Hand-over after my visit to a rental firm. They hire out camera drones by the week to trained pilots on survey and film sites. They want a 7-inch FPV quadcopter: four rotors, flown by hand through the live picture from a nose camera. They expect to take 3,000 a year across their depots.

The units get hard use. They fly in dry weather, on dusty ground, at up to 40 °C, and they land badly. A 200 N knock at any motor, up or down, must leave the structure whole. When a corner does break, a depot wants to change the motor and whatever carries it with hand tools and no soldering.

Pilots strap up to 1.5 kg under the body with their own webbing. With that load it must:
- hover for 10 minutes
- pull 1.8 times its all-up weight for ten seconds at a time, to get out of gusts

Without a load it must hover for 25 minutes. Ready to fly, battery included but no load, it may weigh 1.75 kg at most. It travels with propellers and antennas fitted, in a case compartment of 500 x 450 x 160 mm.

It has to fit what they already stock:
- chargers for 22.2 V lithium packs, with an XT60 power plug and a seven-way JST XH balance plug
- flight electronics and video transmitters on a 30.5 mm square of M3 holes
- motors on four M3 screws on a 19 mm circle
- cameras 19 mm wide, held by M2 screws
- 5.8 GHz analogue video with an SMA antenna, and a 915 MHz control link

Pilots set the camera's tilt by hand, from level to at least 35 degrees up, and it must stay where it is put.

## Design

**What the load asks of the battery**

I start at the limits: 1.75 kg of aircraft and 1.5 kg of load, so 32 N in the hover, or 8 N a rotor. A 178 mm disc has 0.0249 m² of area, which makes the ideal power 8^1.5 / √(2 x 1.225 x 0.0249) = 92 W. I assume that propeller, motor and bridge together turn 55% of the electrical power into lift. With 16 W for the electronics, the hover then takes about 680 W. Ten minutes of that, using 80% of the charge, needs about 142 Wh.

Six 21700 cells in series hold 22.2 V x 4.2 Ah = 93 Wh. That pack would be some 0.43 kg lighter, but it still hovers for only 8 minutes. Two in parallel give 186 Wh and 90 A, and an estimated 870 g. I take the twelve cells.

The gust case needs 57 N, about 73 A from the pack. That is more than the XT60's 60 A and less than the cells' 90 A. The flight controller will therefore hold the pack to 60 A, and allow 90 A for ten seconds.

Lying flat, the cells would make a pack 70 wide, and its corners would reach over the rotor discs. Standing upright in two rows they make it about 45 wide, 12 mm clear of the discs in plan. The price is a high centre of mass.

**Rotors**

The motors stand at ±108.5 and ±112. Neighbouring discs clear each other by 39 and 46 mm, and the tips pass about 5 mm outside the tail of the top plate.

Each propeller sits directly on an outrunner of 1300 rpm/V, which gives 7.35 mN m per amp. I estimate 14 A a motor in a loaded hover, so 0.10 N m, against 20 A rated. A single rotor correcting the attitude may reach 25.5 N. Torque grows with thrust, so that takes 0.35 N m, and the motor gives 0.38 at its 52 A peak. All four can't do this together, because the pack limit comes first.

The stator has twelve teeth inside fourteen magnets, with an air gap of 0.25. The shaft runs in two 4 x 11 x 4 bearings pressed against a shoulder in the base. Lift pulls the lower bearing up against that shoulder, so no press fit carries it. An O-ring under the shaft's collar takes up the end play.

**A frame that comes apart at the broken corner**

A one-piece cross would be simpler, but one broken corner would scrap it. I use four separate arms, clamped between a deck and a clamp plate. Each is held by two M3 screws from below, and its root has an open slot, so it slides off the stack screw. A three-pole plug at the arm's root parts the motor leads. One arm shape serves all four corners, turned over on one diagonal.

Each arm is 5.5 thick and flares into the clamp, so it is weakest about 100 from the motor, where it is about 15 wide. Its section modulus there is 15 x 5.5² / 6 = 75.6 mm³. A knock of 200 N gives 200 x 100 / 75.6 = 265 MPa, and full thrust gives 34.

- 7075 aluminium would carry the knock, but the four arms would weigh 60 g more, and past yield they stay bent.
- Carbon laminate is stiffer, and 23 g lighter over the four.
- FR4 glass-epoxy bends at about 415 MPa along its warp. By strength squared over modulus it stores more energy than either before it fails. It also doesn't conduct, which matters when a torn lead lands on it.

I choose FR4 for arms and plates. The price is flex. As a cantilever the arm gives about 10 N/mm, so with about 68 g at its end it rings near 60 Hz, and lower once the clamp gives. I set a notch filter for the gyro there, and softer gains.

Across the waist, deck and clamp plate share the bending. For one 200 N knock that is 200 x 108.5 / (38.5 + 51) = 242 MPa, leaving out twist.

The top plate carries the pack between posts 95 apart. Taken as simply supported, it sees 101 N mm for each g, on a net section of 26.6 x 2.5, which is 3.7 MPa per g.

**Boards, nose and tail**

The speed controller lies under the flight controller on the 30.5 square, and the transmitter has its own square behind them. Two 1.8 milliohm switches conduct in each bridge, so 20 A costs 1.4 W a motor. With switching losses I allow 11 W for the board. It has no heat sink and relies on moving air.

The camera hangs between two aluminium cheeks. Soft inserts are squeezed 0.2 between camera and cheek, and their friction holds the tilt. A ratchet would hold harder, but only in steps. A set screw on each side meets the edges of the cheek's window at level and at 40 degrees.

One tail piece carries the power socket, the SMA jack, the receiver and the control antenna. It is hollow, with sloped seats and snap-in ears. That would need slides in a mould, so at 3,000 a year I have it sintered in PA12. It presses onto the two rear standoffs, 0.08 tight.

**How the rest is made**

Plates and arms are drilled and routed from unclad sheet, so every inside corner has a radius. Standoffs, motor bases, caps, rings and shafts are turned, and the cheeks are milled. The 240,000 stator sheets a year justify a progressive die. Propellers and camera inserts are moulded. Pad, film and the pack's cards are die cut. Cells, magnets, bearings, connectors, camera, radios and antennas are bought.

**Putting it together**

The arms go on the deck, then the clamp plate with its press nuts, then the screws from below. Standoffs, motors and tail follow, and then the boards. The transmitter comes after the power leads, because it bridges them. The nose and the top plate close the frame. The pack is strapped on, and the propellers go on last.

To change an arm, a depot parts its plug, takes out two screws and pulls. The stack screw still pinches the root, so I want to see this done.

**Against the brief**

- Mass: about 1.54 kg by estimate against 1.75, without the legs and the fuse. Both must fit in the 0.21 kg left, so it is to be weighed with them. The figures below leave them out; at the full 1.75 kg the hovers come to about 13 and 32 minutes, and the gust pull to 2.1 times.
- Case: met, about 423 x 402 x 141 with the propellers turned to any angle.
- Payload and hover: at 3.04 kg the hover takes about 28 A, so 14 minutes loaded and 38 unloaded. To be tested, since they rest on the 55%. The webbing's path, clear of leads and rotors, is still to be worked out.
- Gust pull: 90 A gives about 66 N, or 2.2 times the loaded weight. To be tested, with the temperatures of the XT60 and the motors. At 1.8 times the weight each motor takes about 25 A, so both are over their ratings for those ten seconds, and before release I need their makers' short-time ratings. The 66 N also leaves out the cells' sag: at the full 1.75 kg, 1.8 times needs 18 V at 90 A.
- 200 N knock: the arm holds on paper, at 265 MPa against 415, and the waist in bending alone. Twist adds 200 x 112 x 3 / (86 x 2.5²) = 125 MPa of shear there, so I have to work out both together, and thicken the plates if they fail. The clamped root, the twist and the motor's bearings are to be tested.
- Corner change: no soldering, met. I supply the spare arm with its motor, leads and plug fitted, in two versions, one for each diagonal. The pull past the stack screw is to be tried.
- Tilt: 0 to 40 degrees, met. Whether friction holds it under vibration is to be tested.
- Stocked interfaces: met, with XT60 and seven-way XH plugs on a 22.2 V pack, M3 holes 30.5 square and on a 19 circle, a camera 19 wide on M2 screws, SMA at 5.8 GHz, and a 915 MHz link.
- 40 °C: to be tested. In still air the speed controller can't hold its rated current; if flight doesn't cool it enough, it must get a heat sink. The wrapped cells, at 14 A each, need a heat sum.

The weak spots are my own trades. A loaded aircraft stands on its load. It can tip there with its rotors turning, so before release it needs wide-set legs that reach below the tallest load and come off for the case. The firm has to say how tall that load is. Then I have to work out the legs' length, and a fixing that doesn't break the arm when the aircraft lands on one leg. The motors are open to dust, for cooling, and grit can jam their 0.25 gap. Dusty ground stays open until I have worked out a screen. Nothing cuts the pack off in flight, because that would drop the aircraft, so the pilot depends on the low-voltage warning. But a lead shorted in a bad landing can set the pack alight, so before release it needs a fuse at the cells that carries 90 A for ten seconds and blows only on a short. I have to work out its rating from the cells' short-circuit current, and find it a place in the pack, which has only 5 mm of room behind its cells. Both needs are missed: the model has neither the legs nor the fuse.

design.py (build123d, millimetres) builds the pieces and their assembly, and ends with product, the parts list, where each made piece names the folder of its shop programs. Its other words: bodies: what moves as one, the first standing still; joins: how the copies of a body hold; joints: a tree, each at 0 in the pose drawn; holds_by: the pair that keeps a setting, or hand, or load; stops: copies that meet at the end of a range; cables: drawn only; order: each copy with the way it comes from, and how far; show: about six seconds of the product at work; slack: loose by nature, but captive; in_place: wound, tied or threaded where it sits; yearly: how many are made in a year; spec: the ratings, loads, sizes and flows of such a product; turn: leaves its place by turning; drives: what moves each axis; tools: tool points with their payload; balances: it walks, flies, swims or balances. Part 1 of 3:

FILE: design.py
"""7-inch FPV quadcopter with its 6S2P pack. x forward, y left, z up; the origin is on the floor, midway between the motors."""
from math import atan2, cos, degrees, hypot, radians, sin, sqrt, tan

from build123d import *


# ---- Screws
M2, M2_5, M3, M5 = 2, 2.5, 3, 5
M3_CLEAR = 3.2
BUTTON_H = 1.65
PRESS_NUT_HOLE, PRESS_NUT_D, PRESS_NUT_H, PRESS_NUT_SHANK = 4.2, 5.6, 1.5, 1.5  # M3 broaching nut, whose knurled shank cuts into the laminate

# The warp of the cloth runs along each plate and each arm
PLATE_T, ARM_T, DECK_GAP = 2.5, 5.5, 30
Z_DECK = BUTTON_H
Z_ARM = Z_DECK + PLATE_T
Z_CLAMP = Z_ARM + ARM_T
Z_BAY = Z_CLAMP + PLATE_T
Z_TOP = Z_ARM + DECK_GAP
Z_PAD = Z_TOP + PLATE_T
CORNER_R, SLOT_R = 1.7, 1.1
MOTOR_X, MOTOR_Y, ARM_ANGLE = 108.5, 112, 47
STACK_PITCH = 30.5  # the 30.5 x 30.5 M3 pattern of flight stacks and transmitters
ARM_SCREW, MID_POST, TAIL_POST = (23.5, 24), (47.5, 12.7), (-105, 13)
VTX_X = -78
WAIST_Y = 24.5
ROOT_EDGE = [(52.5, 15.5), (52.5, 8), (43, 8), (39, 4)]  # round the standoff, and a notch for the power leads
ARM_INNER = [(-17, 5.5), (-11, 11), (20.5, 11), (24.5, 6.5), (20, 0.5), (18, 0.3), (9, -11), (-11, -11), (-17, -5.5)]  # along and across the arm, from the motor
ARM_FLARE = (41.5, 23)
ROOT_SEAM, ROOT_CUT, ROOT_SLOT = 0.05, 16, 3.6  # the roots meet, and slide off the stack screws
SHAFT_RELIEF = 7
CLAMP_EDGE = [(16, WAIST_Y), (25.5, 34), *ROOT_EDGE]
DECK_LOBE = [(10, WAIST_Y), (17.5, 32.5), (27, 32.5), (40, 22.5), (52, 19.5)]
DECK_NOSE = [(58, 16.5), (78, 16.5), (81, 18), (98, 18), (100.5, 15.5), (100.5, 11.5), (98, 9)]
DECK_TAIL = [(-110, 14), (-107, 17.5), (-98.5, 17.5), (-96.5, 19.2), (-90, 19.2), (-87.5, 17), (-68.5, 17), (-66, 19.2)]
DECK_WINDOWS = [[(62, 9.5), (78, 9.5), (70, 2.5)], [(57, 7), (65.5, 0), (57, -7)], [(83, 7), (74.5, 0), (83, -7)]]
DECK_VENTS = [(VTX_X, 22, 14), (0, 16, 12)]  # x, length, width
TOP_WAIST = [(13, 18.5), (17, 21.3), (46, 21.3)]
TOP_NOSE = [(50, 18), (89.5, 18), (92, 15.5), (92, 11), (85.5, 7)]
TOP_TAIL = [(-105.5, 8), (-109, 10.5), (-109, 15), (-106, 18), (-50, 18)]
SLOT_W, SLOT_IN, SLOT_OUT, SLOT_JOG = 6.4, 7.5, 12.7, 3
MID_SLOTS, END_SLOTS = [(-44, -18), (18, 44)], [(-94, -54), (53, 80)]
SIDE_SLOTS = [(-99.5, -50.5), (54.5, 83.5)]
PAD_T, PAD_END, PAD_NOTCH = 2.5, 46.5, 3.8  # the pad keeps the pack off the screw heads
FILM_T, FILM_FROM, FILM_TO, FILM_W, FILM_HOLE = 0.2, -100, 81.5, 34, 6.5
POST_D, POST_WAIST, POST_END, POST_TAPER, POST_THREAD = 5.5, 4.6, 4, 1.2, 7

# ---- Camera bay. Cheek sizes run from its rear lower corner.
CHEEK_X, CHEEK_Y, CHEEK_T, CHEEK_CHAMFER = 82, 14.7, 5, 0.7
CHEEK_EDGE = [(0, 0), (16.5, 0), (20.3, 18.5), (8.7, DECK_GAP), (0, DECK_GAP), (0, 22.5), (4.5, 14), (4.5, 10.3), (0, 7)]
CHEEK_RAIL = 3.8
CHEEK_WINDOW = [(3.3, CHEEK_RAIL), (13.9, CHEEK_RAIL), (16.6, 17.4), (8.2, DECK_GAP - CHEEK_RAIL), (3.6, DECK_GAP - CHEEK_RAIL), (3.6, 23), (8.2, 14.5), (8.2, 9.5), (3.3, 6.3)]
CHEEK_R, CHEEK_TAP = 1.3, 4.8
CHEEK_TOP_SCREW, CHEEK_FOOT_SCREWS = 6, (6, 12)
PIVOT = (11.5, 17)
CAMERA_W, CAMERA_TILT, TILT_RANGE = 19, 20, 40  # the 19 mm micro camera seat
CAMERA_BACK, CAMERA_SHOULDER, CAMERA_NECK, CAMERA_LUGS, CAMERA_BOARD_T = -4.8, -3.5, 4, (6.5, 3.6), 1  # along the lens, from the pivot
CAMERA_SOCKET, CAMERA_SOCKET_AT = (3.5, 8, 4), (CAMERA_BACK - CAMERA_BOARD_T - 0.4, 4.5, 7)
LENS_D, LENS_FRONT, LENS_NOTCHES = 14, 13.5, 36
CAMERA_TAP, STOP_AT, STOP_L, STOP_OUT = 4.5, (-2.3, -6.9), 8, 4  # a set screw in the camera's second hole meets the window's sides, and ends the tilt
CAMERA_HOLES = [(x, s, z) for s in (1, -1) for x, z in ((0, 0), STOP_AT)]
INSERT_NIP = 0.2  # the flanges are squeezed between cheek and camera, and their friction keeps the tilt
INSERT_FLANGE = CHEEK_Y - CHEEK_T / 2 - CAMERA_W / 2 + INSERT_NIP
INSERT_PLUG, INSERT_LIP, INSERT_SPAN, INSERT_SINK = 2.4, 1.2, (12, 24.3), 0.8
INSERT_TIGHT, INSERT_SQUEEZE = 0.1, 0.3  # in the window, and under the screw's head

# ---- 2807 motor. Heights run from the top of the arm.
FOOT_PCD, FOOT_H, FOOT_D, LUG_W, LUG_R = 19, 4.5, 17, 5.6, 13
BEARING_BORE, BEARING_D, BEARING_W, INNER_RING_D, BALL_D = 4, 11, 4, 6, 2  # 694ZZ
BEARING_SEAT, JOURNAL_D = BEARING_D - 0.01, BEARING_BORE - 0.008  # M7 and g5: the outer rings are pressed in, and the bell slides out by hand
Z_LOW_BEARING, TUBE_TOP, TUBE_D, SEAT_D, SHOULDER_D = 2.4, 13.8, 12.96, 15.9, 9.6
Z_HIGH_BEARING = TUBE_TOP - BEARING_W
Z_STATOR, STATOR_D, STATOR_BORE, YOKE_D, TEETH = 6.6, 28, 13, 16.4, 12
TOOTH_W, SHOE_T, SLOT_GAP = 2.2, 0.9, 1.5
KEY_AT, KEY_D, KEY_L, KEY_HOLE, KEY_NOTCH = 7.05, 1, 8, 1.05, 1.1  # the notch lines the sheets up, and a pin in it clocks the stack
LAMINATION_T, LAMINATIONS = 0.35, 20  # 0
STATOR_H, COAT_T = LAMINATION_T * LAMINATIONS, 0.2
COIL_FROM, COIL_TURNS, WIRE_PITCH, COIL_BUILD = 8.5, 5, 0.78, 1
BELL_D, RING_BORE, Z_RING, RING_H, RING_LIP_D = 34, 32, 5, 10.5, 30.4
MAGNETS, MAGNET_W, AIR_GAP, GLUE = 14, 5.7, 0.25, 0.02
Z_CAP, Z_SEAT, SPIGOT_H, SPIGOT_BORE = Z_RING + RING_H, 20.5, 3.4, 29.6
FINGER_H, FINGER_GAP = 1.6, MAGNET_W + 0.1  # the spigot ends in fingers, which space the magnets
PRESS, SHAFT_PRESS = 0.04, 0.025  # cap in ring, and shaft in cap
CAP_RIM_H, CAP_RIM_R, CAP_HUB_D, CAP_CONE_TOP, CAP_FLOOR_D = 1.6, 1.2, 12, 19, 16
SPOKES, SPOKE_W, WINDOW_IN, WINDOW_OUT, WINDOW_R = 6, 2, 7, 14.5, 1.3
COLLAR_D, COLLAR_H, SHAFT_TOP, THREAD_FROM, SHANK_D, SHAFT_HOLE, SHAFT_TAP, SHAFT_DIMPLE = 6.5, 1.4, 34.6, 25, 4.95, 2.05, 7, 9
RACE_SHIM, O_RING_CORD, O_RING_FITTED = (BEARING_BORE, 8, 0.2), 1.5, 1.2  # under the collar, the O-ring takes up the end play and preloads both bearings
Z_O_RING = TUBE_TOP + RACE_SHIM[2]
Z_JOURNAL_TOP = Z_O_RING + O_RING_FITTED
Z_COLLAR = Z_JOURNAL_TOP + COLLAR_H
LEAD_IN = 0.3
SHIM_T = 0.5

# ---- 7 x 3.5 propeller, anticlockwise
HUB_D, HUB_H, HUB_BORE, HUB_DRAFT, BLADES = 14, 6.5, 5.1, 1, 3
HUB_CORE_D, HUB_CORE_DEPTH = 1.8, 4.5  # one between each two blades
CAMBER, ROOT_BLEND = 0.04, 0.5
BLADE_T, BLADE_LAND = 1.4, 0.7
FOIL = [(0, 0), (0.08, 0.5), (0.2, 0.8), (0.45, 0.97), (0.7, 1), (0.9, 0.92), (0.975, 0.6), (1, 0)]  # share of the chord from the trailing edge, and of the thickness
# The sections' centres lie on one straight line, so that spinning pulls on the root and doesn't bend it.
BLADE_ROWS = [  # radius, chord, angle, thickness, sweep, height of mid-chord
    (3.5, 9, 18, 4, -0.4, 2.5), (7.5, 9.6, 21, 4, -0.5, 2.5), (11.5, 11, 28, 3.3, -0.7, 2.3), (17, 14.5, 31, 2.4, -0.9, 2.1),
    (26, 17.6, 27, 1.9, -1.1, 2), (37, 17.4, 21, 1.6, -1, 2.1), (49, 15.6, 16, 1.5, -0.8, 2.3), (61, 13.4, 13, BLADE_T, -0.6, 2.4),
    (72, 11.2, 11, BLADE_T, -0.4, 2.5), (81, 9.2, 10, BLADE_T, -0.2, 2.6), (86.5, 7.6, 9.5, BLADE_T, -0.1, 2.6), (89, 4, 9, BLADE_T, -0.6, 2.6)]
PROP_NUT_H = 7
ROTORS = [("front left", 1, 1, -55), ("front right", 1, -1, -18), ("rear right", -1, -1, -11), ("rear left", -1, 1, -8)]  # name, sides, blade angle

# ---- Motor leads
LEAD_D, LEAD_PITCH = 2.3, 2.6
SLEEVE_FROM, SLEEVE_L, SLEEVE_W, SLEEVE_H, SLEEVE_WALL = -85, 45, 10.4, 4.6, 1
MR30_W, MR30_H, MR30_L, MR30_PITCH, COVER_L = 12.5, 5.4, 5.5, 3.5, 6.5  # MR30
MR30_BEAD, MR30_GROOVE, COVER_RIBS = 1, 0.5, 3
MR30_SEAM = MR30_L - MR30_BEAD - MR30_GROOVE
BOOT_FROM, BOOT_L, BOOT_WALL = -31, 13, 0.3
MR30_AT, MR30_HEADING, MR30_DIP = (40, 31.5, 17.6), 66, 14

# ---- Boards
VOLTS, MOTOR_AMPS, PEAK_AMPS = 22.2, 20, 52
LIMIT_AMPS, BURST_AMPS = 60, 90  # from the pack: what the XT60 bears for good, and the cells for a burst
BOARD_T, BOARD_HOLE = 1.6, 4
GROMMET_D, GROMMET_SHORT, GROMMET_LONG = 5.6, 1.5, 5
Z_ESC = Z_BAY + PRESS_NUT_H + GROMMET_SHORT
Z_FC = Z_ESC + BOARD_T + 2 * GROMMET_LONG
ESC_W, ESC_CORNER = 43, 4
ESC_TAB, ESC_TAB_W = 6.7, 20  # carries the pack leads and the capacitor
MOTOR_PAD_PITCH, MOTOR_PAD_Y, POWER_PAD = 5.8, 19.6, (-22.8, 5.2)
FC_W, FC_R, USB_X = 38, 3, -5
PORT_DEPTH, PORT_PITCH, PORT_H, PORT_MOUTH, GRIP_L, REAR_PORT_Y = 3.4, 1, 2.9, 0.7, 2, 7.5  # JST SH sockets
POWER_LEAD_D = 4.2
Z_POWER = Z_ESC + BOARD_T + POWER_LEAD_D / 2
CAPACITOR_D, CAPACITOR_L, CAPACITOR_AT = 10, 20, (-29.5, 0, 23.7)  # lies on the two power leads
TIE_X, TIE_W, TIE_T = -35, 2.5, 1
CAPACITOR_LEGS, LEG_D = (-26.8, 2.5), 0.8
SPACER_H, SPACER_AF = 8, 5.5
Z_VTX, VTX_W, VTX_T = Z_ARM + SPACER_H, 36, 1.2
MMCX_D, MMCX_L, MMCX_NOSE, MMCX_Z = 3.6, 9, 2.4, VTX_T + 2  # MMCX
SINK_L, SINK_H, SINK_BASE, FINS, FIN_T, FIN_PITCH, SINK_CUTS, SINK_CUT_W = 34, 6, 1.5, 8, 1, 3.3, 5, 1.984

# ---- Tail mount
TAIL_SLOPE, TAIL_W, TAIL_WALL, TAIL_ROOF = 45, 34, 3, 2.5
TAIL_CREST, TAIL_FRONT, TAIL_FOOT = (-111, 36.5), -109.3, 22.5
TAIL_EAR = [(-138.5, 14), (-141.5, 11.4), (-141.5, 6.2), (-139.5, Z_ARM)]
TAIL_SLEEVE_D, TAIL_CUFF_D = 8.2, 9.6
TAIL_GRIP, TAIL_NIP = 0.08, 0.05  # the sleeves are tight on the standoffs' knurls, and the top plate presses on them
TAIL_RIM = (1.8, 0.8)  # width, proud
TAIL_PANEL = (-120, 11, 0.8)  # rear edge, height, proud
TAIL_TUBE_AT, TAIL_TUBE_D, TAIL_TUBE_BOSS, TAIL_TUBE_L, TAIL_TUBE_PROUD = 17.5, 3.8, 6, 6.5, 1.5
SOCKET_AT, SMA_AT = 8.8, 23  # down the slope from the crest
SMA_SINK, SMA_SEAT = 1.5, 3
SMA_POCKET_AF, SMA_HEXAGON = 8.2, 2  # a pocket under the seat keeps the jack from turning
XT60_W, XT60_H, XT60_NOSE, XT60_PITCH, XT60_SCREWS, XT60_WALL = 15.8, 8.2, 7.5, 7.2, 22.4, 0.9  # XT60
XT60_MOUTH, XT60_FLANGE, XT60_BODY, XT60_CUP = TAIL_ROOF + 0.6, 2.5, 8.3, 2
SMA_D, SMA_PITCH, SMA_AF, SMA_JACK_L, SMA_PLUG_L, SMA_THREAD = 6.35, 0.706, 8, 11, 8.5, 5.5  # SMA, 1/4-36
ANTENNA_BOOT, ANTENNA_STEM, ANTENNA_BEND, ANTENNA_CAP_D, ANTENNA_CAP_H = 24, 111, 8, 15.5, 15
DIPOLE_AT, DIPOLE_D, DIPOLE_SPAN, DIPOLE_RISE, DIPOLE_THROAT = (-137, 8.7), 4, 140, 6, 3.3
RECEIVER = (12, 3.5, 12)

# ---- Pack: twelve 21700 cells
CELL_D, CELL_H, CELL_PITCH, CELL_ROWS, PACK_X = 21.6, 70, 21.9, 6, -3.4
WRAP_T, BAND_T, FLOOR_T, LID_T, LINK_T, LINK_W, LINK_END = 0.25, 0.25, 0.5, 1, 0.3, 10, 5
CELL_EDGE, BUTTON_D, CELL_RING_T = 0.6, 10, 0.2
Z_PACK = Z_PAD + PAD_T
Z_CELL = Z_PACK + WRAP_T + FLOOR_T + LINK_T
PACK_H = CELL_H + 2 * LINK_T + FLOOR_T + LID_T + 2 * WRAP_T
PACK_HALF = CELL_PITCH / 2 + CELL_D / 2 + BAND_T + WRAP_T
SCALLOP_R, WRAP_R, WRAP_WINDOW, LEAD_ROOM, LID_SLOT = 60, 2.2, (28, 61), 5, 15
TAB_DROP, TAB_R = 16, 0.5
DIVIDER_H, DIVIDER_W = 66, 18
POLE_LEAD_Y, SOLDER_L, BALANCE_LEAD_D, BALANCE_LANE = 8.2, 10, 1.2, 1.25
POTTING_W, POTTING_SPAN, POLE_COVER_W = 33, (36, 67), 20
STRAP_W, STRAP_T, STRAP_X, STRAP_SEAMS, STITCH = 25, 1.4, (29, -32.2), (3, 22), 0.6
BUCKLE_Z, BUCKLE_H, BUCKLE_WIRE, STRAP_END_Z = 63, 16, 2.4, 62
PLUG_AT, PLUG_ANGLE, LEAD_BOOT = (-124, 0, 91), 150, 14
LEAD_LOOPS = {1: [(-85, 3.5, 55), (-97, 3.6, 61), (-110, 9, 67), (-122, 21, 64), (-126, 21, 53), (-120, 13, 45), (-109, 9.5, 45.5), (-100, 9, 57), (-98, 6, 71)],
              -1: [(-85, -4, 54), (-97, -6, 57), (-109, -3.5, 65), (-126, 14, 69), (-132.5, 15, 52), (-126, 6, 42.5), (-111, -0.5, 42), (-99, 0, 52), (-96, -2, 69)]}
BALANCE_AT, BALANCE_WAYS, BALANCE_PITCH = (-97.5, -17.5, 62.5), 7, 2.5  # JST XH

BOTTOM = (Align.CENTER, Align.CENTER, Align.MIN)
TOP = (Align.CENTER, Align.CENTER, Align.MAX)
SIDES = (1, -1)


# ---- Sketch helpers
def rounded(points, radius):
    """A polygon with filleted corners; a point may bring its own radius."""
    with BuildSketch() as shape:
        with BuildLine():
            FilletPolyline(*[p[:2] for p in points], radius=[p[2] if len(p) > 2 else radius for p in points], close=True)
        make_face()
    return shape.sketch if shape.face().normal_at().Z > 0 else Sketch([-shape.face()])


def aft(points):
    return [(-x, y) for x, y in reversed(points)]


def both_sides(points):
    return [*points, *[(x, -y) for x, y in reversed(points)]]


def pair(x, y):
    return [(x, y), (x, -y)]


def four(x, y):
    return [(sx * x, sy * y) for _, sx, sy, _ in ROTORS]


def section(points):
    """Half a turned section, as radius and height."""
    with BuildSketch(Plane.XZ) as shape:
        with BuildLine():
            Polyline(*points, close=True)
        make_face()
    return shape.sketch


def on_arm(along, across):
    a = radians(ARM_ANGLE)
    return MOTOR_X + along * cos(a) - across * sin(a), MOTOR_Y + along * sin(a) + across * cos(a)


STACK_HOLES = four(STACK_PITCH / 2, STACK_PITCH / 2)
VTX_HOLES = [(VTX_X + x, y) for x, y in STACK_HOLES]
FOOT_SCREWS = four(FOOT_PCD / sqrt(8), FOOT_PCD / sqrt(8))
CHEEK_FEET = [p for x in CHEEK_FOOT_SCREWS for p in pair(CHEEK_X + x, CHEEK_Y)]
TOP_SCREWS = [*four(*MID_POST), *pair(*TAIL_POST), *pair(CHEEK_X + CHEEK_TOP_SCREW, CHEEK_Y)]
CELLS = [((k - (CELL_ROWS - 1) / 2) * CELL_PITCH, s * CELL_PITCH / 2) for s in SIDES for k in range(CELL_ROWS)]


# ---- Frame
def make_deck():
    with BuildPart() as deck:
        with BuildSketch():
            add(rounded(both_sides([*DECK_TAIL, *aft(DECK_LOBE), *DECK_LOBE, *DECK_NOSE]), CORNER_R))
            for window in (*DECK_WINDOWS, [(x, -y) for x, y in DECK_WINDOWS[0]]):
                add(rounded(window, SLOT_R), mode=Mode.SUBTRACT)
            for x, length, width in DECK_VENTS:
                with Locations((x, 0)):
                    RectangleRounded(length, width, 4, mode=Mode.SUBTRACT)
        extrude(amount=PLATE_T)
        with Locations(*STACK_HOLES, *four(*ARM_SCREW), *four(*MID_POST), *VTX_HOLES, *pair(*TAIL_POST), *CHEEK_FEET):
            Hole(M3_CLEAR / 2)
    return deck.part


def make_clamp_plate():
    with BuildPart() as plate:
        extrude(rounded(both_sides([*aft(CLAMP_EDGE), *CLAMP_EDGE]), 3), PLATE_T)
        with Locations(*STACK_HOLES, *four(*ARM_SCREW)):
            Hole(PRESS_NUT_HOLE / 2)
        with Locations(*four(*MID_POST)):
            Hole(M3_CLEAR / 2)
    return plate.part


def make_arm():
    """The front left arm. Turned over, it serves on the other diagonal."""
    root = [(ROOT_EDGE[-1][0], ROOT_SEAM, 0.5), (ROOT_CUT, ROOT_SEAM, 0.5), (ROOT_SEAM, ROOT_CUT, 0.5), (ROOT_SEAM, WAIST_Y, 0.3), (*CLAMP_EDGE[0], 3)]
    blade = [(*on_arm(*p), 4 if p[0] < 0 else 0.8) for p in ARM_INNER]
    with BuildPart() as arm:
        with BuildSketch():
            add(rounded([*root, *blade, (*on_arm(-100, -7.3), 40), (*ARM_FLARE, 5), *ROOT_EDGE], 3))
            SlotCenterPoint((0, 0), STACK_HOLES[0], ROOT_SLOT, mode=Mode.SUBTRACT)
        extrude(amount=ARM_T)
        with Locations(ARM_SCREW, MID_POST, *[on_arm(*p) for p in FOOT_SCREWS]):
            Hole(M3_CLEAR / 2)
        with Locations((MOTOR_X, MOTOR_Y)):
            Hole(SHAFT_RELIEF / 2)
    return arm.part


def centre_slot(start, end):
    half, tip = SLOT_W / 2, 4.5
    return rounded([(start, 0), (start + tip, -half), (end - tip, -half), (end, 0), (end - tip, half), (start + tip, half)], SLOT_R)


def middle_slots():
    """The slots that the top plate and its pad share."""
    near = [(18, SLOT_IN), (21.5, SLOT_IN + SLOT_JOG), (43.5, SLOT_IN + SLOT_JOG), (37, SLOT_OUT + SLOT_JOG), (20, SLOT_OUT + SLOT_JOG), (16.5, SLOT_OUT)]
    dogleg = [*near, *aft(near)]
    return [*[centre_slot(*ends) for ends in MID_SLOTS], *[rounded([(x, s * y) for x, y in dogleg], SLOT_R) for s in SIDES]]


def make_top_plate():
    with BuildPart() as plate:
        with BuildSketch():
            add(rounded(both_sides([*TOP_TAIL, *aft(TOP_WAIST), *TOP_WAIST, *TOP_NOSE]), CORNER_R))
            add([*middle_slots(), *[centre_slot(*ends) for ends in END_SLOTS]], mode=Mode.SUBTRACT)
            for start, end in SIDE_SLOTS:
                for s in SIDES:
                    add(rounded([(start, s * SLOT_IN), (end, s * SLOT_IN), (end - 7, s * SLOT_OUT), (start + 7, s * SLOT_OUT)], SLOT_R), mode=Mode.SUBTRACT)
        extrude(amount=PLATE_T)
        with Locations(*TOP_SCREWS):
            Hole(M3_CLEAR / 2)
    return plate.part


def make_battery_pad():
    x, y = MID_POST
    edge = [*TOP_WAIST[:2], (43, TOP_WAIST[1][1]), (PAD_END, y + 5.5), (x - PAD_NOTCH, y + 2.5), (x - PAD_NOTCH, y - 2.5), (PAD_END + 1, y - 5)]
    with BuildPart() as pad:
        with BuildSketch():
            add(rounded(both_sides([*aft(edge), *edge]), 1))
            add(middle_slots(), mode=Mode.SUBTRACT)
        extrude(amount=PAD_T)
    return pad.part


def make_slot_film():
    """Closes the slots of the top plate from below."""
    with BuildPart() as film:
        with BuildSketch():
            with Locations(((FILM_FROM + FILM_TO) / 2, 0)):
                RectangleRounded(FILM_TO - FILM_FROM, FILM_W, 2)
            with Locations(*four(MID_POST[0], FILM_W / 2)):
                SlotCenterToCenter(FILM_W - 2 * MID_POST[1], FILM_HOLE, rotation=90, mode=Mode.SUBTRACT)
        extrude(amount=FILM_T)
    return film.part


def standoff_profile(length):
    r, waist = POST_D / 2, POST_WAIST / 2
    half = [(r - LEAD_IN, 0), (r, LEAD_IN), (r, POST_END), (waist, POST_END + POST_TAPER)]
    return [*half, *[(x, length - z) for x, z in reversed(half)]]


def standoff(length):
    with BuildPart() as post:
        revolve(section([(0, 0), *standoff_profile(length), (0, length)]), Axis.Z)
        with Locations(Plane.XY.offset(length), -Plane.XY):
            Hole(M3 / 2, POST_THREAD)
    return post.part


def make_short_standoff():
    return standoff(Z_TOP - Z_BAY)


def make_long_standoff():
    return standoff(DECK_GAP)


# ---- Camera bay
def make_camera_cheek():
    with BuildPart() as cheek:
        with BuildSketch():
            add(rounded([(*p, 3 if k in (2, 6, 7) else 0.8) for k, p in enumerate(CHEEK_EDGE)], 0))
            add(rounded(CHEEK_WINDOW, CHEEK_R), mode=Mode.SUBTRACT)
        extrude(amount=CHEEK_T)
        chamfer([edge for face in cheek.faces().filter_by(Axis.Z) for edge in face.outer_wire().edges()], CHEEK_CHAMFER)
        with Locations(*[Plane((x, 0, CHEEK_T / 2), z_dir=(0, -1, 0)) for x in CHEEK_FOOT_SCREWS], Plane((CHEEK_TOP_SCREW, DECK_GAP, CHEEK_T / 2), z_dir=(0, 1, 0))):
            Hole(M3 / 2, CHEEK_TAP)
    return cheek.part


def make_camera_insert_right():
    """A soft flange between camera and cheek, and a plug in the cheek's window."""
    low, high = INSERT_SPAN
    with BuildPart() as insert:
        for grow, height in ((INSERT_LIP, INSERT_FLANGE), (INSERT_TIGHT, INSERT_FLANGE + INSERT_PLUG)):
            with BuildSketch():
                add(rounded(CHEEK_WINDOW, CHEEK_R))
                offset(amount=grow)
                with Locations((PIVOT[0], (low + high) / 2)):
                    Rectangle(DECK_GAP, high - low, mode=Mode.INTERSECT)
            extrude(amount=height)
        with Locations((*PIVOT, INSERT_FLANGE + INSERT_PLUG)):
            CounterBoreHole(1.15, 2.15, INSERT_SINK)
    return insert.part


def make_camera_insert_left():
    with BuildPart() as insert:
        add(make_camera_insert_right())
        mirror(about=Plane.YZ, mode=Mode.REPLACE)
    return insert.part


def make_camera():
    """Looks along x from its pivot. Its housing tapers from the sensor's board to the lens, with lugs for the screws."""
    with BuildPart() as camera:
        for x, width, r in ((CAMERA_SHOULDER, CAMERA_W, 1), (CAMERA_NECK, LENS_D - 1, 6)):
            with BuildSketch(Plane.YZ.offset(x)):
                RectangleRounded(width, width, r)
        loft()
        board = CAMERA_SOCKET_AT[0]
        for start, end, width in ((CAMERA_BACK, CAMERA_SHOULDER, CAMERA_W), (board, CAMERA_BACK, CAMERA_W - 2), (board, board + CAMERA_BOARD_T, CAMERA_W)):
            with BuildSketch(Plane.YZ.offset(start)):
                RectangleRounded(width, width, 1)
            extrude(amount=end - start)
        with Locations(CAMERA_SOCKET_AT):
            Box(*CAMERA_SOCKET, align=(Align.MAX, Align.CENTER, Align.CENTER))
        for spot, d in zip(((0, 0), STOP_AT), CAMERA_LUGS):
            with Locations(Plane.XZ), Locations(spot):
                Cylinder(d / 2, CAMERA_W)
        with Locations(Plane.YZ):
            for start, end, d in ((CAMERA_NECK, 5, LENS_D - 1), (5, 7, LENS_D + 0.6), (7, 8.5, 12), (8.5, LENS_FRONT - 1, LENS_D)):
                with Locations((0, 0, start)):
                    Cylinder(d / 2, end - start, align=BOTTOM)
            with Locations((0, 0, 5.6)), PolarLocations(LENS_D / 2 + 0.3, LENS_NOTCHES):
                Box(0.6, 0.5, 2, align=BOTTOM, mode=Mode.SUBTRACT)
            with Locations((0, 0, LENS_FRONT - 1)):
                Cone(LENS_D / 2, 4.8, 1, align=BOTTOM)
            with Locations((0, 0, LENS_FRONT)):
                Hole(4.2, 1)
        with Locations(*[Plane((x, s * CAMERA_W / 2, z), z_dir=(0, s, 0)) for x, s, z in CAMERA_HOLES]):
            Hole(M2 / 2, CAMERA_TAP)
    return camera.part


def make_lens_glass():
    with BuildPart() as glass:
        with BuildSketch(Plane.XZ):
            with BuildLine():
                Polyline((0, 1.7), (0, 0), (4.15, 0), (4.15, 0.9))
                RadiusArc((4.15, 0.9), (0, 1.7), -11.2)
            make_face()
        revolve(axis=Axis.Z)
    return glass.part


# ---- Motor
def base_bore():
    r, shoulder = BEARING_SEAT / 2, SHOULDER_D / 2
    return [(r + LEAD_IN, TUBE_TOP), (r, TUBE_TOP - LEAD_IN), (r, Z_HIGH_BEARING), (shoulder, Z_HIGH_BEARING),
            (shoulder, Z_LOW_BEARING + BEARING_W), (r, Z_LOW_BEARING + BEARING_W), (r, LEAD_IN), (r + LEAD_IN, 0)]


def base_outside():
    return [(LUG_R, 0), (LUG_R, FOOT_H), (SEAT_D / 2, FOOT_H), (SEAT_D / 2, Z_STATOR), (TUBE_D / 2, Z_STATOR), (TUBE_D / 2, TUBE_TOP - LEAD_IN), (TUBE_D / 2 - LEAD_IN, TUBE_TOP)]


def base_foot():
    with BuildSketch() as foot:
        Circle(FOOT_D / 2)
        with PolarLocations(0, 2, 45, 180):
            SlotOverall(2 * LUG_R - 0.4, LUG_W)
        fillet([v for v in foot.vertices() if abs(Vector(v).length - FOOT_D / 2) < 0.01 and min(abs(v.X), abs(v.Y)) > 1], 2.6)
    return foot.sketch


def make_motor_base():
    with BuildPart() as base:
        revolve(section([*base_outside(), *base_bore()]), Axis.Z)
        with BuildSketch():
            Circle(LUG_R + 1)
            add(base_foot(), mode=Mode.SUBTRACT)
        extrude(amount=FOOT_H, mode=Mode.SUBTRACT)
        with Locations(*FOOT_SCREWS):
            Hole(M3 / 2)
        with Locations((KEY_AT, 0)):
            Hole(KEY_HOLE / 2)
    return base.part


def stator_slot():
    """Half of one winding slot, on the x axis, as corner points with their radii."""
    half = radians(180 / TEETH)
    flank = lambda r: (r * cos(half) + TOOTH_W / 2 * sin(half), r * sin(half) - TOOTH_W / 2 * cos(half))
    under = STATOR_D / 2 - SHOE_T
    return [(*flank(YOKE_D / 2), 0.3), (*flank(under - 0.4), 0.3), (under, SLOT_GAP / 2, 0.2), (STATOR_D / 2 + 1, SLOT_GAP / 2, 0.2)]


def stator_outline():
    slot = [*stator_slot(), *[(x, -y, r) for x, y, r in reversed(stator_slot())]]
    with BuildSketch() as outline:
        Circle(STATOR_D / 2)
        with PolarLocations(0, TEETH, 180 / TEETH):
            add(rounded(slot, 0), mode=Mode.SUBTRACT)
    return outline.sketch


def make_lamination():
    with BuildPart() as sheet:
        with BuildSketch():
            add(stator_outline())
            Circle(STATOR_BORE / 2, mode=Mode.SUBTRACT)
            SlotCenterPoint((STATOR_BORE / 2, 0), (KEY_AT, 0), KEY_NOTCH, mode=Mode.SUBTRACT)
        extrude(amount=LAMINATION_T)
    return sheet.part


def make_stator_coat():
    """Epoxy in the slots and on both ends of the stack. The rim, the bore and the face on the seat are masked."""
    with BuildPart() as coat:
        with BuildSketch(Plane.XY.offset(-COAT_T)):
            offset(stator_outline(), COAT_T, kind=Kind.INTERSECTION)
            Circle(STATOR_D / 2 - COAT_T, mode=Mode.INTERSECT)
            Circle(STATOR_BORE / 2 + COAT_T, mode=Mode.SUBTRACT)
        extrude(amount=STATOR_H + 2 * COAT_T)
        extrude(stator_outline(), STATOR_H, mode=Mode.SUBTRACT)
        Cylinder(SEAT_D / 2 + 0.1, COAT_T, align=TOP, mode=Mode.SUBTRACT)
    return coat.part


def make_winding():
    """Twelve coils on the coated teeth, fuller toward the rim, and the ring of crossovers under them."""
    width, height = TOOTH_W + 2 * COAT_T, STATOR_H + 2 * COAT_T
    with BuildPart() as coil:
        for turn in range(COIL_TURNS):
            build = COIL_BUILD * (0.8, 1.1, 1, 1.3, 1.1)[turn]
            with BuildSketch(Plane.YZ.offset(COIL_FROM + turn * WIRE_PITCH)):
                with Locations((0, STATOR_H / 2)):
                    RectangleRounded(width + 2 * build, height + 2 * build, 1.5)
                    Rectangle(width, height, mode=Mode.SUBTRACT)
            extrude(amount=WIRE_PITCH)
    with BuildPart() as winding:
        with BuildSketch(Plane.XY.offset(-COAT_T - 0.3)):
            Circle(COIL_FROM + 1.3)
            Circle(COIL_FROM + 0.5, mode=Mode.SUBTRACT)
        extrude(amount=-1)
        with PolarLocations(0, TEETH):
            add(coil.part)
    return winding.part


def ring_bore():
    r = RING_BORE / 2
    return [(r + 0.2, Z_CAP), (r, Z_CAP - 0.2), (r, Z_STATOR), (RING_LIP_D / 2, Z_STATOR), (RING_LIP_D / 2, Z_RING)]


def ring_outside():
    return [(BELL_D / 2 - LEAD_IN, Z_RING), (BELL_D / 2, Z_RING + LEAD_IN), (BELL_D / 2, Z_CAP)]


def make_flux_ring():
    """The magnets stand on its lip."""
    with BuildPart() as ring:
        revolve(section([*ring_outside(), *ring_bore()]), Axis.Z)
    return ring.part


def make_magnet():
    """An arc with parallel sides, on the x axis."""
    with BuildPart() as magnet:
        with BuildSketch():
            Circle(RING_BORE / 2 - GLUE)
            Circle(STATOR_D / 2 + AIR_GAP, mode=Mode.SUBTRACT)
            Rectangle(BELL_D, MAGNET_W, align=(Align.MIN, Align.CENTER), mode=Mode.INTERSECT)
        extrude(amount=STATOR_H)
    return magnet.part


def cap_top():
    r, rim = BELL_D / 2, Z_CAP + CAP_RIM_H
    return [(r, Z_CAP), (r, rim - 1), (r - 0.4, rim - 0.35), (r - CAP_RIM_R, rim), (CAP_HUB_D / 2, CAP_CONE_TOP), (CAP_HUB_D / 2, Z_SEAT - LEAD_IN), (CAP_HUB_D / 2 - LEAD_IN, Z_SEAT)]


def cap_underside():
    r, low = (RING_BORE + PRESS) / 2, Z_CAP - SPIGOT_H
    hollow = [(CAP_FLOOR_D / 2, Z_COLLAR), (SPIGOT_BORE / 2, Z_CAP), (SPIGOT_BORE / 2, low)]
    return [*hollow, (r - 0.2, low), (r, low + 0.2), (r, Z_CAP)]


def cap_window():
    with BuildSketch() as window:
        Circle(WINDOW_OUT)
        Circle(WINDOW_IN, mode=Mode.SUBTRACT)
        half = radians(180 / SPOKES)
        apex = SPOKE_W / 2 / sin(half)
        Polygon((apex, 0), (apex + BELL_D, -BELL_D * tan(half)), (apex + BELL_D, BELL_D * tan(half)), align=None, mode=Mode.INTERSECT)
        fillet([v for v in window.vertices() if abs(v.Y) > 0.1], WINDOW_R)
    return window.sketch


def make_bell_cap():
    with BuildPart() as cap:
        revolve(section([*cap_top(), (M5 / 2, Z_SEAT), (M5 / 2, Z_COLLAR + LEAD_IN), (M5 / 2 + LEAD_IN, Z_COLLAR), *cap_underside()]), Axis.Z)
        with BuildSketch():
            with PolarLocations(0, SPOKES):
                add(cap_window())
        extrude(amount=Z_SEAT, mode=Mode.SUBTRACT)
        with Locations((0, 0, Z_CAP - SPIGOT_H)), PolarLocations(RING_BORE / 2, MAGNETS):
            Box(4, FINGER_GAP, FINGER_H, align=BOTTOM, mode=Mode.SUBTRACT)
    return cap.part


def shaft_profile():
    journal, collar, seat, shank = JOURNAL_D / 2, COLLAR_D / 2, (M5 + SHAFT_PRESS) / 2, SHANK_D / 2
    return [(journal - 0.2, Z_LOW_BEARING), (journal, Z_LOW_BEARING + 0.2), (journal, Z_JOURNAL_TOP), (collar, Z_JOURNAL_TOP), (collar, Z_COLLAR), (seat, Z_COLLAR), (seat, Z_SEAT - 0.5),
            (shank, Z_SEAT), (shank, THREAD_FROM - 0.5), (M5 / 2, THREAD_FROM), (M5 / 2, SHAFT_TOP - 0.6), (M5 / 2 - 0.6, SHAFT_TOP)]


def make_motor_shaft():
    with BuildPart() as shaft:
        revolve(section([(0, Z_LOW_BEARING), *shaft_profile(), (0, SHAFT_TOP)]), Axis.Z)
        with Locations((0, 0, SHAFT_TOP)):
            Hole(SHAFT_HOLE / 2, SHAFT_DIMPLE)
        with Locations(-Plane.XY.offset(Z_LOW_BEARING)):
            Hole(M2_5 / 2, SHAFT_TAP)
    return shaft.part


def make_o_ring():
    with BuildPart() as ring:
        Torus((BEARING_BORE + O_RING_CORD) / 2, O_RING_CORD / 2)
    return ring.part


def make_key_pin():
    with BuildPart() as pin:
        Cylinder(KEY_D / 2, KEY_L, align=BOTTOM)
        chamfer(pin.edges().filter_by(GeomType.CIRCLE), 0.1)
    return pin.part


def ball_row(play=0.0):
    """The room that the balls sweep, between the shields"""
    with BuildPart() as row:
        with Locations((0, 0, BEARING_W / 2)):
            Torus((BEARING_BORE + BEARING_D) / 4, BALL_D / 2 + play)
    return row.part


def make_bearing_inner():
    with BuildPart() as ring:
        add([washer(BEARING_BORE, INNER_RING_D, BEARING_W), ball_row()])
    return ring.part


def make_bearing_outer():
    r, shield, race = BEARING_D / 2, INNER_RING_D / 2 + 0.05, SHOULDER_D / 2
    with BuildPart() as ring:
        revolve(section([(shield, 0.3), (race, 0.3), (race, 0), (r, 0), (r, BEARING_W), (race, BEARING_W), (race, BEARING_W - 0.3), (shield, BEARING_W - 0.3)]), Axis.Z)
        add(ball_row(0.05), mode=Mode.SUBTRACT)
    return ring.part


# ---- Propeller
def blade_line(row, face, beyond=0.0):
    """Points across the blade from trailing to leading edge: face 1 is its back, -1 its underside, 0 the camber line."""
    radius, chord, angle, thick, sweep, height = row
    a, points = radians(angle), []
    for t, full in FOIL:
        land = BLADE_LAND * (t < 0.5)
        depth = (land + (thick - land) * full) / cos(a)
        along = (t - 0.5) * chord + beyond * ((t == 1) - (t == 0))
        points.append((radius, sweep + along * cos(a), height + along * sin(a) + 4 * CAMBER * chord * t * (1 - t) + face * depth / 2))
    return points


def blade_section(row):
    back, under = blade_line(row, 1), blade_line(row, -1)
    with BuildLine() as edge:
        foil = Spline(*back, *reversed(under[:-1]))
        TangentArc(under[0], back[0], tangent=foil % 1)
    return Face(edge.wire())


def make_propeller_ccw():
    rim = HUB_D / 2 - HUB_H / 2 * tan(radians(HUB_DRAFT))
    with BuildPart() as blade:
        loft([blade_section(row) for row in BLADE_ROWS])
    with BuildPart() as propeller:
        with BuildSketch(Plane.XZ.rotated((0, 0, 180 / BLADES))):
            with BuildLine():
                Polyline((rim, 0), (HUB_BORE / 2 + 0.06, 0), (HUB_BORE / 2, HUB_H), (rim, HUB_H))
                ThreePointArc((rim, 0), (HUB_D / 2, HUB_H / 2), (rim, HUB_H))
            make_face()
        revolve(axis=Axis.Z)
        with PolarLocations(0, BLADES):
            add(blade.part)
        fillet([e for e in propeller.edges().filter_by(GeomType.BSPLINE) if abs(hypot(e.center().X, e.center().Y) - HUB_D / 2) < 0.1], ROOT_BLEND)
        with PolarLocations((HUB_D + HUB_BORE) / 4, BLADES, 180 / BLADES):
            Cone(HUB_CORE_D / 2, HUB_CORE_D / 2 - 0.1, HUB_CORE_DEPTH, align=BOTTOM, mode=Mode.SUBTRACT)
    return propeller.part


def make_propeller_cw():
    with BuildPart() as propeller:
        add(make_propeller_ccw())
        mirror(about=Plane.XZ, mode=Mode.REPLACE)
    return propeller.part


def make_propeller_nut():
    with BuildPart() as nut:
        revolve(section([(0, 0), (5.9, 0), (5.9, 0.8), (4, 1.7), (3.9, 6.3), (3.3, PROP_NUT_H), (0, PROP_NUT_H)]), Axis.Z)
        with BuildSketch():
            RegularPolygon(4.05, 6, major_radius=False)
        extrude(amount=4.5)
        Hole(M5 / 2)
    return nut.part


# ---- Motor leads
def make_wire_sleeve():
    with BuildPart() as sleeve:
        with BuildSketch(Plane.YZ):
            with Locations((0, SLEEVE_H / 2)):
                RectangleRounded(SLEEVE_W, SLEEVE_H, 1.4)
                RectangleRounded(SLEEVE_W - 2 * SLEEVE_WALL, SLEEVE_H - 2 * SLEEVE_WALL, 0.5, mode=Mode.SUBTRACT)
        extrude(amount=SLEEVE_L)
    return sleeve.part


def make_lead_boot():
    """Shrunk round the three leads where they leave the motor."""
    width = 2 * LEAD_PITCH + LEAD_D
    with BuildPart() as boot:
        with BuildSketch(Plane.YZ):
            SlotOverall(width + 2 * BOOT_WALL, LEAD_D + 2 * BOOT_WALL)
            SlotOverall(width, LEAD_D, mode=Mode.SUBTRACT)
        extrude(amount=BOOT_L)
    return boot.part

def mr30_end():
    """From the seam along x: a groove, a bead, and a neck for the cover."""
    with BuildPart() as end:
        for start, length, grow in ((MR30_SEAM, MR30_GROOVE, -1), (MR30_L - MR30_BEAD, MR30_BEAD, 0), (MR30_L, 2, -2)):
            with BuildSketch(Plane.YZ.offset(start)):
                RectangleRounded(MR30_W + grow, MR30_H + grow, 1.5)
            extrude(amount=length)
    return end.part


def make_motor_plug():
    with BuildPart() as plug:
        add(mr30_end())
        with Locations(Plane.YZ.offset(MR30_SEAM)), GridLocations(MR30_PITCH, 0, 3, 1):
            Cylinder(1, 4, align=TOP)
    return plug.part


def make_motor_socket():
    with BuildPart() as socket:
        add(mr30_end())
        with BuildSketch(Plane.YZ):
            RectangleRounded(MR30_W, MR30_H, 1.5)
        extrude(amount=MR30_SEAM, both=True)
        with Locations(*[(0, 0, s * MR30_H / 2) for s in SIDES]):
            Box(2 * MR30_SEAM - 2, MR30_W - 5, 0.4, mode=Mode.SUBTRACT)
        with Locations(-Plane.YZ.offset(-MR30_SEAM)), GridLocations(MR30_PITCH, 0, 3, 1):
            Hole(1, 4.3)
    return socket.part


def make_plug_cover():
    with BuildPart() as cover:
        with BuildSketch(Plane.YZ):
            RectangleRounded(MR30_W, MR30_H, 1.7)
        extrude(amount=COVER_L)
        with BuildSketch():
            with Locations((COVER_L / 2 - 0.8, 0)), GridLocations(1.4, 0, COVER_RIBS, 1):
                Polygon((0.9, 0), (0, -3), (0.6, -3), (1.5, 0), (0.6, 3), (0, 3), align=None)
        extrude(amount=MR30_H / 2 + 0.25, both=True)
        with BuildSketch(Plane.YZ):
            RectangleRounded(MR30_W - 2, MR30_H - 2, 1.5)
        extrude(amount=COVER_L - 1, mode=Mode.SUBTRACT)
        with Locations(Plane.YZ), GridLocations(MR30_PITCH, 0, 3, 1):
            Hole(1.3)
    return cover.part


# ---- Boards
def esc_outline():
    half, back = ESC_W / 2, -ESC_W / 2 - ESC_TAB
    return both_sides([(back, ESC_TAB_W / 2), (-half, ESC_TAB_W / 2), (-half, half - ESC_CORNER), (ESC_CORNER - half, half), (half - ESC_CORNER, half), (half, half - ESC_CORNER)])


def make_speed_controller():
    with BuildPart() as board:
        extrude(rounded(esc_outline(), 1), BOARD_T)
        with Locations(*STACK_HOLES):
            Hole(BOARD_HOLE / 2)
        with Locations(*pair(*CAPACITOR_LEGS)):
            Hole(LEG_D / 2 + 0.1)
    return board.part


def make_flight_controller():
    with BuildPart() as board:
        with BuildSketch():
            RectangleRounded(FC_W, FC_W, FC_R)
        extrude(amount=BOARD_T)
        with Locations(*STACK_HOLES):
            Hole(BOARD_HOLE / 2)
    return board.part


def make_grommet():
    r, neck, top = GROMMET_D / 2, BOARD_HOLE / 2, GROMMET_SHORT + BOARD_T
    with BuildPart() as grommet:
        revolve(section([(M3 / 2, 0), (r, 0), (r, GROMMET_SHORT), (neck, GROMMET_SHORT), (neck, top), (r, top), (r, top + GROMMET_LONG - 1),
                         (r - 0.4, top + GROMMET_LONG), (M3 / 2, top + GROMMET_LONG)]), Axis.Z)
    return grommet.part


def signal_plug(ways):
    """JST SH plug along x; only the grip that stands out of its socket"""
    with BuildPart() as plug:
        Box(GRIP_L, (ways + 2) * PORT_PITCH, PORT_H - 0.2, align=(Align.MIN, Align.CENTER, Align.CENTER))
        with Locations(Plane.YZ.offset(GRIP_L)), GridLocations(PORT_PITCH, 0, ways, 1):
            Box(0.8, 1.2, 1, align=TOP, mode=Mode.SUBTRACT)
    return plug.part


def make_capacitor():
    """Lies along -x; its legs are bent down through their holes in the speed controller."""
    (x, y), drop = CAPACITOR_LEGS, CAPACITOR_AT[2] - Z_ESC + 0.6
    reach = x - CAPACITOR_AT[0]
    with BuildPart() as can:
        with Locations(Plane.YZ):
            Cylinder(CAPACITOR_D / 2, CAPACITOR_L, align=TOP)
        fillet(can.edges().filter_by(GeomType.CIRCLE), 0.7)
        for s in SIDES:
            with BuildLine():
                FilletPolyline((-1, s * y, 0), (reach, s * y, 0), (reach, s * y, -drop), radius=2)
            with BuildSketch(Plane.YZ.offset(-1)):
                with Locations((s * y, 0)):
                    Circle(LEG_D / 2)
            sweep()
    return can.part


def make_cable_tie():
    """Round the capacitor and the two leads under it."""
    with BuildSketch() as bundle:
        with BuildLine():
            for at, d in (((0, CAPACITOR_AT[2]), CAPACITOR_D), *[((s * POWER_PAD[1], Z_POWER), POWER_LEAD_D) for s in SIDES]):
                CenterArc(at, d / 2, 0, 360)
        make_hull()
    with BuildPart() as tie:
        with BuildSketch(Plane.YZ):
            add(offset(bundle.sketch, TIE_T, mode=Mode.PRIVATE))
            with Locations((0, Z_POWER - POWER_LEAD_D / 2)):
                Rectangle(4.5, 3.5, align=(Align.CENTER, Align.MAX))
            add(bundle.sketch, mode=Mode.SUBTRACT)
        extrude(amount=TIE_W / 2, both=True)
    return tie.part


def make_transmitter():
    """A shield and two buttons underneath; on top the lead's socket at the front, and the antenna's jack at the rear."""
    with BuildPart() as board:
        with BuildSketch():
            RectangleRounded(VTX_W, VTX_W, 2.5)
        extrude(amount=VTX_T)
        Box(22, 28, 1.6, align=TOP)
        with Locations((0, 1.8 - VTX_W / 2)), GridLocations(15, 0, 2, 1):
            Box(4.5, 2.6, 2, align=TOP)
            with Locations((0, -1.3, -0.5)):
                Box(1.8, 1.4, 1, align=TOP)
        with Locations((VTX_W / 2 - 2.5, 0, VTX_T)):
            Box(4.4, 10, 3, align=BOTTOM)
            with Locations((2.2, 0, 1.5)):
                Box(1.2, 8.6, 1.8, mode=Mode.SUBTRACT)
        with Locations((2.3 - VTX_W / 2, 0, MMCX_Z)):
            Box(4.6, 4, 4)
        with Locations(Plane((-VTX_W / 2, 0, MMCX_Z), z_dir=(-1, 0, 0))):
            Hole(MMCX_NOSE / 2, 3.2)
        with Locations(*STACK_HOLES):
            Hole(M3_CLEAR / 2)
    return board.part


def make_pigtail_plug():
    """Straight MMCX plug; x = 0 is its shoulder, and its nose points along x."""
    with BuildPart() as plug:
        with Locations(Plane.YZ):
            Cylinder(MMCX_NOSE / 2, 3, align=BOTTOM)
            Cylinder(MMCX_D / 2, MMCX_L / 2, align=TOP)
            Cylinder(MMCX_D / 2 - 0.4, MMCX_L, align=TOP)
    return plug.part


def sink_section():
    """The profile's corners, across the fins and up."""
    fins = [(k - (FINS - 1) / 2) * FIN_PITCH for k in range(FINS)]
    comb = [p for x in fins for p in ((x - FIN_T / 2, SINK_BASE), (x - FIN_T / 2, SINK_H), (x + FIN_T / 2, SINK_H), (x + FIN_T / 2, SINK_BASE))]
    return [(comb[0][0], 0), *comb[1:-1], (comb[-1][0], 0)]


SINK_CUT_PITCH = (SINK_L + SINK_CUT_W) / (SINK_CUTS + 1)


def make_heat_sink():
    with BuildPart() as sink:
        extrude(section(sink_section()), SINK_L / 2, both=True)
        with Locations((0, 0, SINK_BASE)), GridLocations(0, SINK_CUT_PITCH, 1, SINK_CUTS):
            Box(VTX_W, SINK_CUT_W, SINK_H, align=BOTTOM, mode=Mode.SUBTRACT)
    return sink.part


def make_receiver():
    with BuildPart() as receiver:
        Box(*RECEIVER)
        fillet(receiver.edges().filter_by(Axis.Z), 0.8)
    return receiver.part


# ---- Tail
def slope(down, out=0.0):
    """A plane on the tail's sloping face: x across the aircraft, y down the slope, z out of it."""
    c, s = cos(radians(TAIL_SLOPE)), sin(radians(TAIL_SLOPE))
    return Plane((TAIL_CREST[0] - down * c - out * s, 0, TAIL_CREST[1] - down * s + out * c), x_dir=(0, 1, 0), z_dir=(-s, 0, c))


def xt60_outline(less=0.0):
    """The square end, at +x, is plus; the chamfered end is minus."""
    w, h = XT60_W / 2 - less, XT60_H / 2 - less
    return rounded([(w, h), (2.4 - w, h), (-w, h - 2.4), (-w, 2.4 - h), (2.4 - w, -h), (w, -h)], 0.5)


def make_tail_mount():
    (x, z), top = TAIL_CREST, Z_TOP + TAIL_NIP
    half, inner, rise = TAIL_W / 2, TAIL_W / 2 - TAIL_WALL, tan(radians(TAIL_SLOPE))
    foot, run = (x - TAIL_FOOT / rise, z - TAIL_FOOT), TAIL_FOOT / sin(radians(TAIL_SLOPE))
    side = [(TAIL_POST[0], Z_ARM), (TAIL_POST[0], top), (TAIL_FRONT, top), (x + 0.7, z), TAIL_CREST, foot, *TAIL_EAR]
    under = TAIL_ROOF / cos(radians(TAIL_SLOPE))
    with BuildPart() as tail:
        extrude(section(side), half, both=True)
        with Locations((TAIL_PANEL[0], 0, Z_ARM)):
            Box(TAIL_POST[0] - TAIL_PANEL[0], TAIL_W + 2 * TAIL_PANEL[2], TAIL_PANEL[1], align=(Align.MIN, Align.CENTER, Align.MIN))
        with Locations(slope(run / 2)), GridLocations(TAIL_W - TAIL_RIM[0], 0, 2, 1):
            Box(TAIL_RIM[0], run - 2, TAIL_RIM[1], align=BOTTOM)
        # The room under the roof, open below, in front and between the ears
        front, rear = TAIL_POST[0] + 1, TAIL_EAR[1][0] - 1
        room = [(rear, 0), (rear, z), (foot[0] + 1, z), (foot[0] + 1, foot[1] + rise - under), (front, z + (front - x) * rise - under), (front, 0)]
        extrude(section(room), inner, both=True, mode=Mode.SUBTRACT)
        # Seat of the antenna socket, sunk between the side walls
        with Locations(slope(SMA_AT + 1, -SMA_SINK)):
            Box(2 * inner, 13, SMA_SEAT + SMA_HEXAGON, align=TOP)
        with Locations(slope(SMA_AT + 3, -SMA_SINK)):
            Box(2 * inner - 4, 20, 5, align=BOTTOM, mode=Mode.SUBTRACT)
        with BuildSketch(slope(SMA_AT, -SMA_SINK - SMA_SEAT)):
            RegularPolygon(SMA_POCKET_AF / 2, 6, major_radius=False)
        extrude(amount=-SMA_HEXAGON, mode=Mode.SUBTRACT)
        with Locations(slope(SMA_AT)):
            Hole(SMA_D / 2 + 0.15, 6)
        # Sleeves on the rear standoffs, with a lead-in below
        bore = (POST_D - TAIL_GRIP) / 2
        with Locations(*[(*p, Z_ARM) for p in pair(*TAIL_POST)]):
            Cylinder(TAIL_SLEEVE_D / 2, top - Z_ARM, align=BOTTOM)
            Cylinder(TAIL_CUFF_D / 2, TAIL_PANEL[1] - 1, align=BOTTOM)
            Cone(bore + 0.5, bore, 0.5, align=BOTTOM, mode=Mode.SUBTRACT)
            Hole(bore)
        # Sockets for a pair of antenna tubes
        with Locations(slope(TAIL_TUBE_AT, TAIL_TUBE_PROUD)), GridLocations(TAIL_W - TAIL_TUBE_BOSS - 0.1, 0, 2, 1):
            Cylinder(TAIL_TUBE_BOSS / 2, TAIL_TUBE_L, align=TOP)
            Hole(TAIL_TUBE_D / 2, TAIL_TUBE_L - 1.5)
        # Window and screw holes of the power socket
        with BuildSketch(slope(SOCKET_AT)):
            add(xt60_outline(-0.15))
            with GridLocations(XT60_SCREWS, 0, 2, 1):
                Circle(1.4)
        extrude(amount=-TAIL_ROOF - 0.5, mode=Mode.SUBTRACT)
        # The ears; the T antenna snaps into them from below
        with BuildSketch(Plane.XZ):
            with Locations(DIPOLE_AT):
                Circle(DIPOLE_D / 2)
                Rectangle(DIPOLE_THROAT, 6, align=(Align.CENTER, Align.MAX))
        extrude(amount=TAIL_W, both=True, mode=Mode.SUBTRACT)
    return tail.part


def make_power_socket():
    """XT60 panel socket; z = 0 is the face of its flange."""
    with BuildPart() as socket:
        extrude(xt60_outline(), XT60_MOUTH)
        extrude(xt60_outline(), -8)
        with BuildSketch():
            SlotOverall(XT60_SCREWS + 5, XT60_H)
        extrude(amount=-XT60_FLANGE)
        with BuildSketch(Plane.XY.offset(XT60_MOUTH)):
            add(xt60_outline(XT60_WALL))
        extrude(amount=-XT60_NOSE - 0.3, mode=Mode.SUBTRACT)
        with Locations((0, 0, XT60_MOUTH - 1.5)), GridLocations(XT60_PITCH, 0, 2, 1):
            Cylinder(1.75, XT60_MOUTH + 9.4, align=TOP)
        with GridLocations(XT60_SCREWS, 0, 2, 1):
            Hole(M2_5 / 2)
    return socket.part


def make_power_plug():
    """XT60 plug; z = 0 is its shoulder, and its nose points to -z."""
    with BuildPart() as plug:
        extrude(xt60_outline(), XT60_BODY)
        extrude(xt60_outline(XT60_WALL + 0.05), -XT60_NOSE)
        with Locations((0, XT60_H / 2, 4.5), (0, -XT60_H / 2, 4.5)):
            Box(9, 0.8, 5.5, mode=Mode.SUBTRACT)
        with GridLocations(0, XT60_H - 2 * XT60_WALL, 1, 2):
            Box(1.6, 1.4, XT60_NOSE, align=TOP, mode=Mode.SUBTRACT)
        with Locations((0, 0, -XT60_NOSE)), GridLocations(XT60_PITCH, 0, 2, 1):
            Cylinder(1.78, XT60_NOSE - 0.5, align=BOTTOM, mode=Mode.SUBTRACT)
        with Locations((0, 0, XT60_BODY)), GridLocations(XT60_PITCH, 0, 2, 1):
            Hole(2.7, XT60_CUP)
    return plug.part


def make_antenna_socket():
    """SMA bulkhead jack; z = 0 is its shoulder."""
    with BuildPart() as jack:
        Cylinder(SMA_D / 2, SMA_JACK_L, align=BOTTOM)
        with BuildSketch():
            RegularPolygon(SMA_AF / 2, 6, major_radius=False)
        extrude(amount=-SMA_HEXAGON)
        Cylinder(1.6, 5, align=TOP)
    return jack.part


def make_antenna_plug():
    with BuildPart() as nut:
        with BuildSketch():
            RegularPolygon(SMA_AF / 2, 6, major_radius=False)
        extrude(amount=6)
        Cylinder(3.8, SMA_PLUG_L, align=BOTTOM)
        with Locations(-Plane.XY):
            Hole(SMA_D / 2, SMA_THREAD)
    return nut.part


STEM = Location((0, 0, ANTENNA_BOOT - 1), (ANTENNA_BEND, 0, 0))


def make_antenna_stem():
    """From the mouth of its SMA plug up z; bent toward -y above the boot."""
    with BuildPart() as stem:
        revolve(section([(0, SMA_PLUG_L), (3.2, SMA_PLUG_L), (3.2, 15), (2.7, 17), (2.7, ANTENNA_BOOT), (0, ANTENNA_BOOT)]), Axis.Z)
        with Locations(STEM):
            Cylinder(2, ANTENNA_STEM, align=BOTTOM)
    return stem.part


def make_antenna_cap():
    with BuildPart() as cap:
        Cylinder(ANTENNA_CAP_D / 2, ANTENNA_CAP_H, align=BOTTOM)
        fillet(cap.edges().filter_by(GeomType.CIRCLE), 3)
        Cylinder(3, 3, align=TOP)
        with Locations(-Plane.XY.offset(-3)):
            Hole(2, 3)
    return cap.part


def make_t_antenna():
    """915 MHz dipole along y."""
    root = TAIL_W / 2 + 4
    reach = DIPOLE_SPAN / 2 - root + 1
    with BuildPart() as antenna:
        with Locations(Plane.XZ):
            Cylinder(DIPOLE_D / 2, 2 * root)
            Cylinder(2.6, 2 * (TAIL_W / 2 - TAIL_WALL) - 0.4)
            Cylinder(3.2, 11)
        for s in SIDES:
            with Locations(Location((0, s * (root - 1), 0), (s * (DIPOLE_RISE - 90), 0, 0))):
                Cylinder(0.9, reach - 5, align=BOTTOM)
                with Locations((0, 0, reach)):
                    Cylinder(1.6, 12, align=TOP)
    return antenna.part


# ---- Pack
def pack_outline(grow, tail=0.0):
    """Round the cells, dipping a little between them; tail leaves room for the leads at the rear."""
    r, (x0, y), xs = CELL_D / 2 + grow, CELLS[0], [x for x, _ in CELLS[:CELL_ROWS]]
    hollow = SCALLOP_R - grow
    lean = (CELL_PITCH / 2) / (r + hollow)
    dx, dy = r * lean, r * sqrt(1 - lean**2)
    with BuildSketch() as shape:
        with BuildLine():
            for x in xs[:-1]:
                RadiusArc((x + dx, y + dy), (x + CELL_PITCH - dx, y + dy), -hollow)
            for x in xs[1:-1]:
                RadiusArc((x - dx, y + dy), (x + dx, y + dy), r)
            RadiusArc((-x0 - dx, y + dy), (r - x0, y), r)
            Line((r - x0, y), (r - x0, 0))
            if tail:
                a = radians(36)
                leave = (x0 - r * sin(a), y + r * cos(a))
                FilletPolyline(leave, (x0 - r - tail, leave[1] - (r + tail - r * sin(a)) * tan(a)), (x0 - r - tail, 0), radius=5 + grow)
            else:
                leave = (x0 - r, y)
                Line(leave, (x0 - r, 0))
            RadiusArc(leave, (x0 + dx, y + dy), r)
            mirror(about=Plane.XZ)
        make_face()
    return shape.sketch


def make_cell():
    """The button is its plus."""
    with BuildPart() as cell:
        Cylinder(CELL_D / 2, CELL_H - CELL_RING_T, align=BOTTOM)
        chamfer(cell.edges().filter_by(GeomType.CIRCLE), CELL_EDGE)
        Cylinder(BUTTON_D / 2, CELL_H, align=BOTTOM)
    return cell.part


def make_cell_ring():
    """Keeps the link off the rim of the can, which is its minus."""
    return washer(BUTTON_D + 1, CELL_D - 2 * CELL_EDGE, CELL_RING_T)


def link(length, width):
    with BuildPart() as strip:
        with BuildSketch():
            RectangleRounded(length, width, 2)
        extrude(amount=LINK_T)
    return strip.part


def make_long_link():
    """Over four cells in a row."""
    return link(3 * CELL_PITCH + 2 * LINK_END, LINK_W)
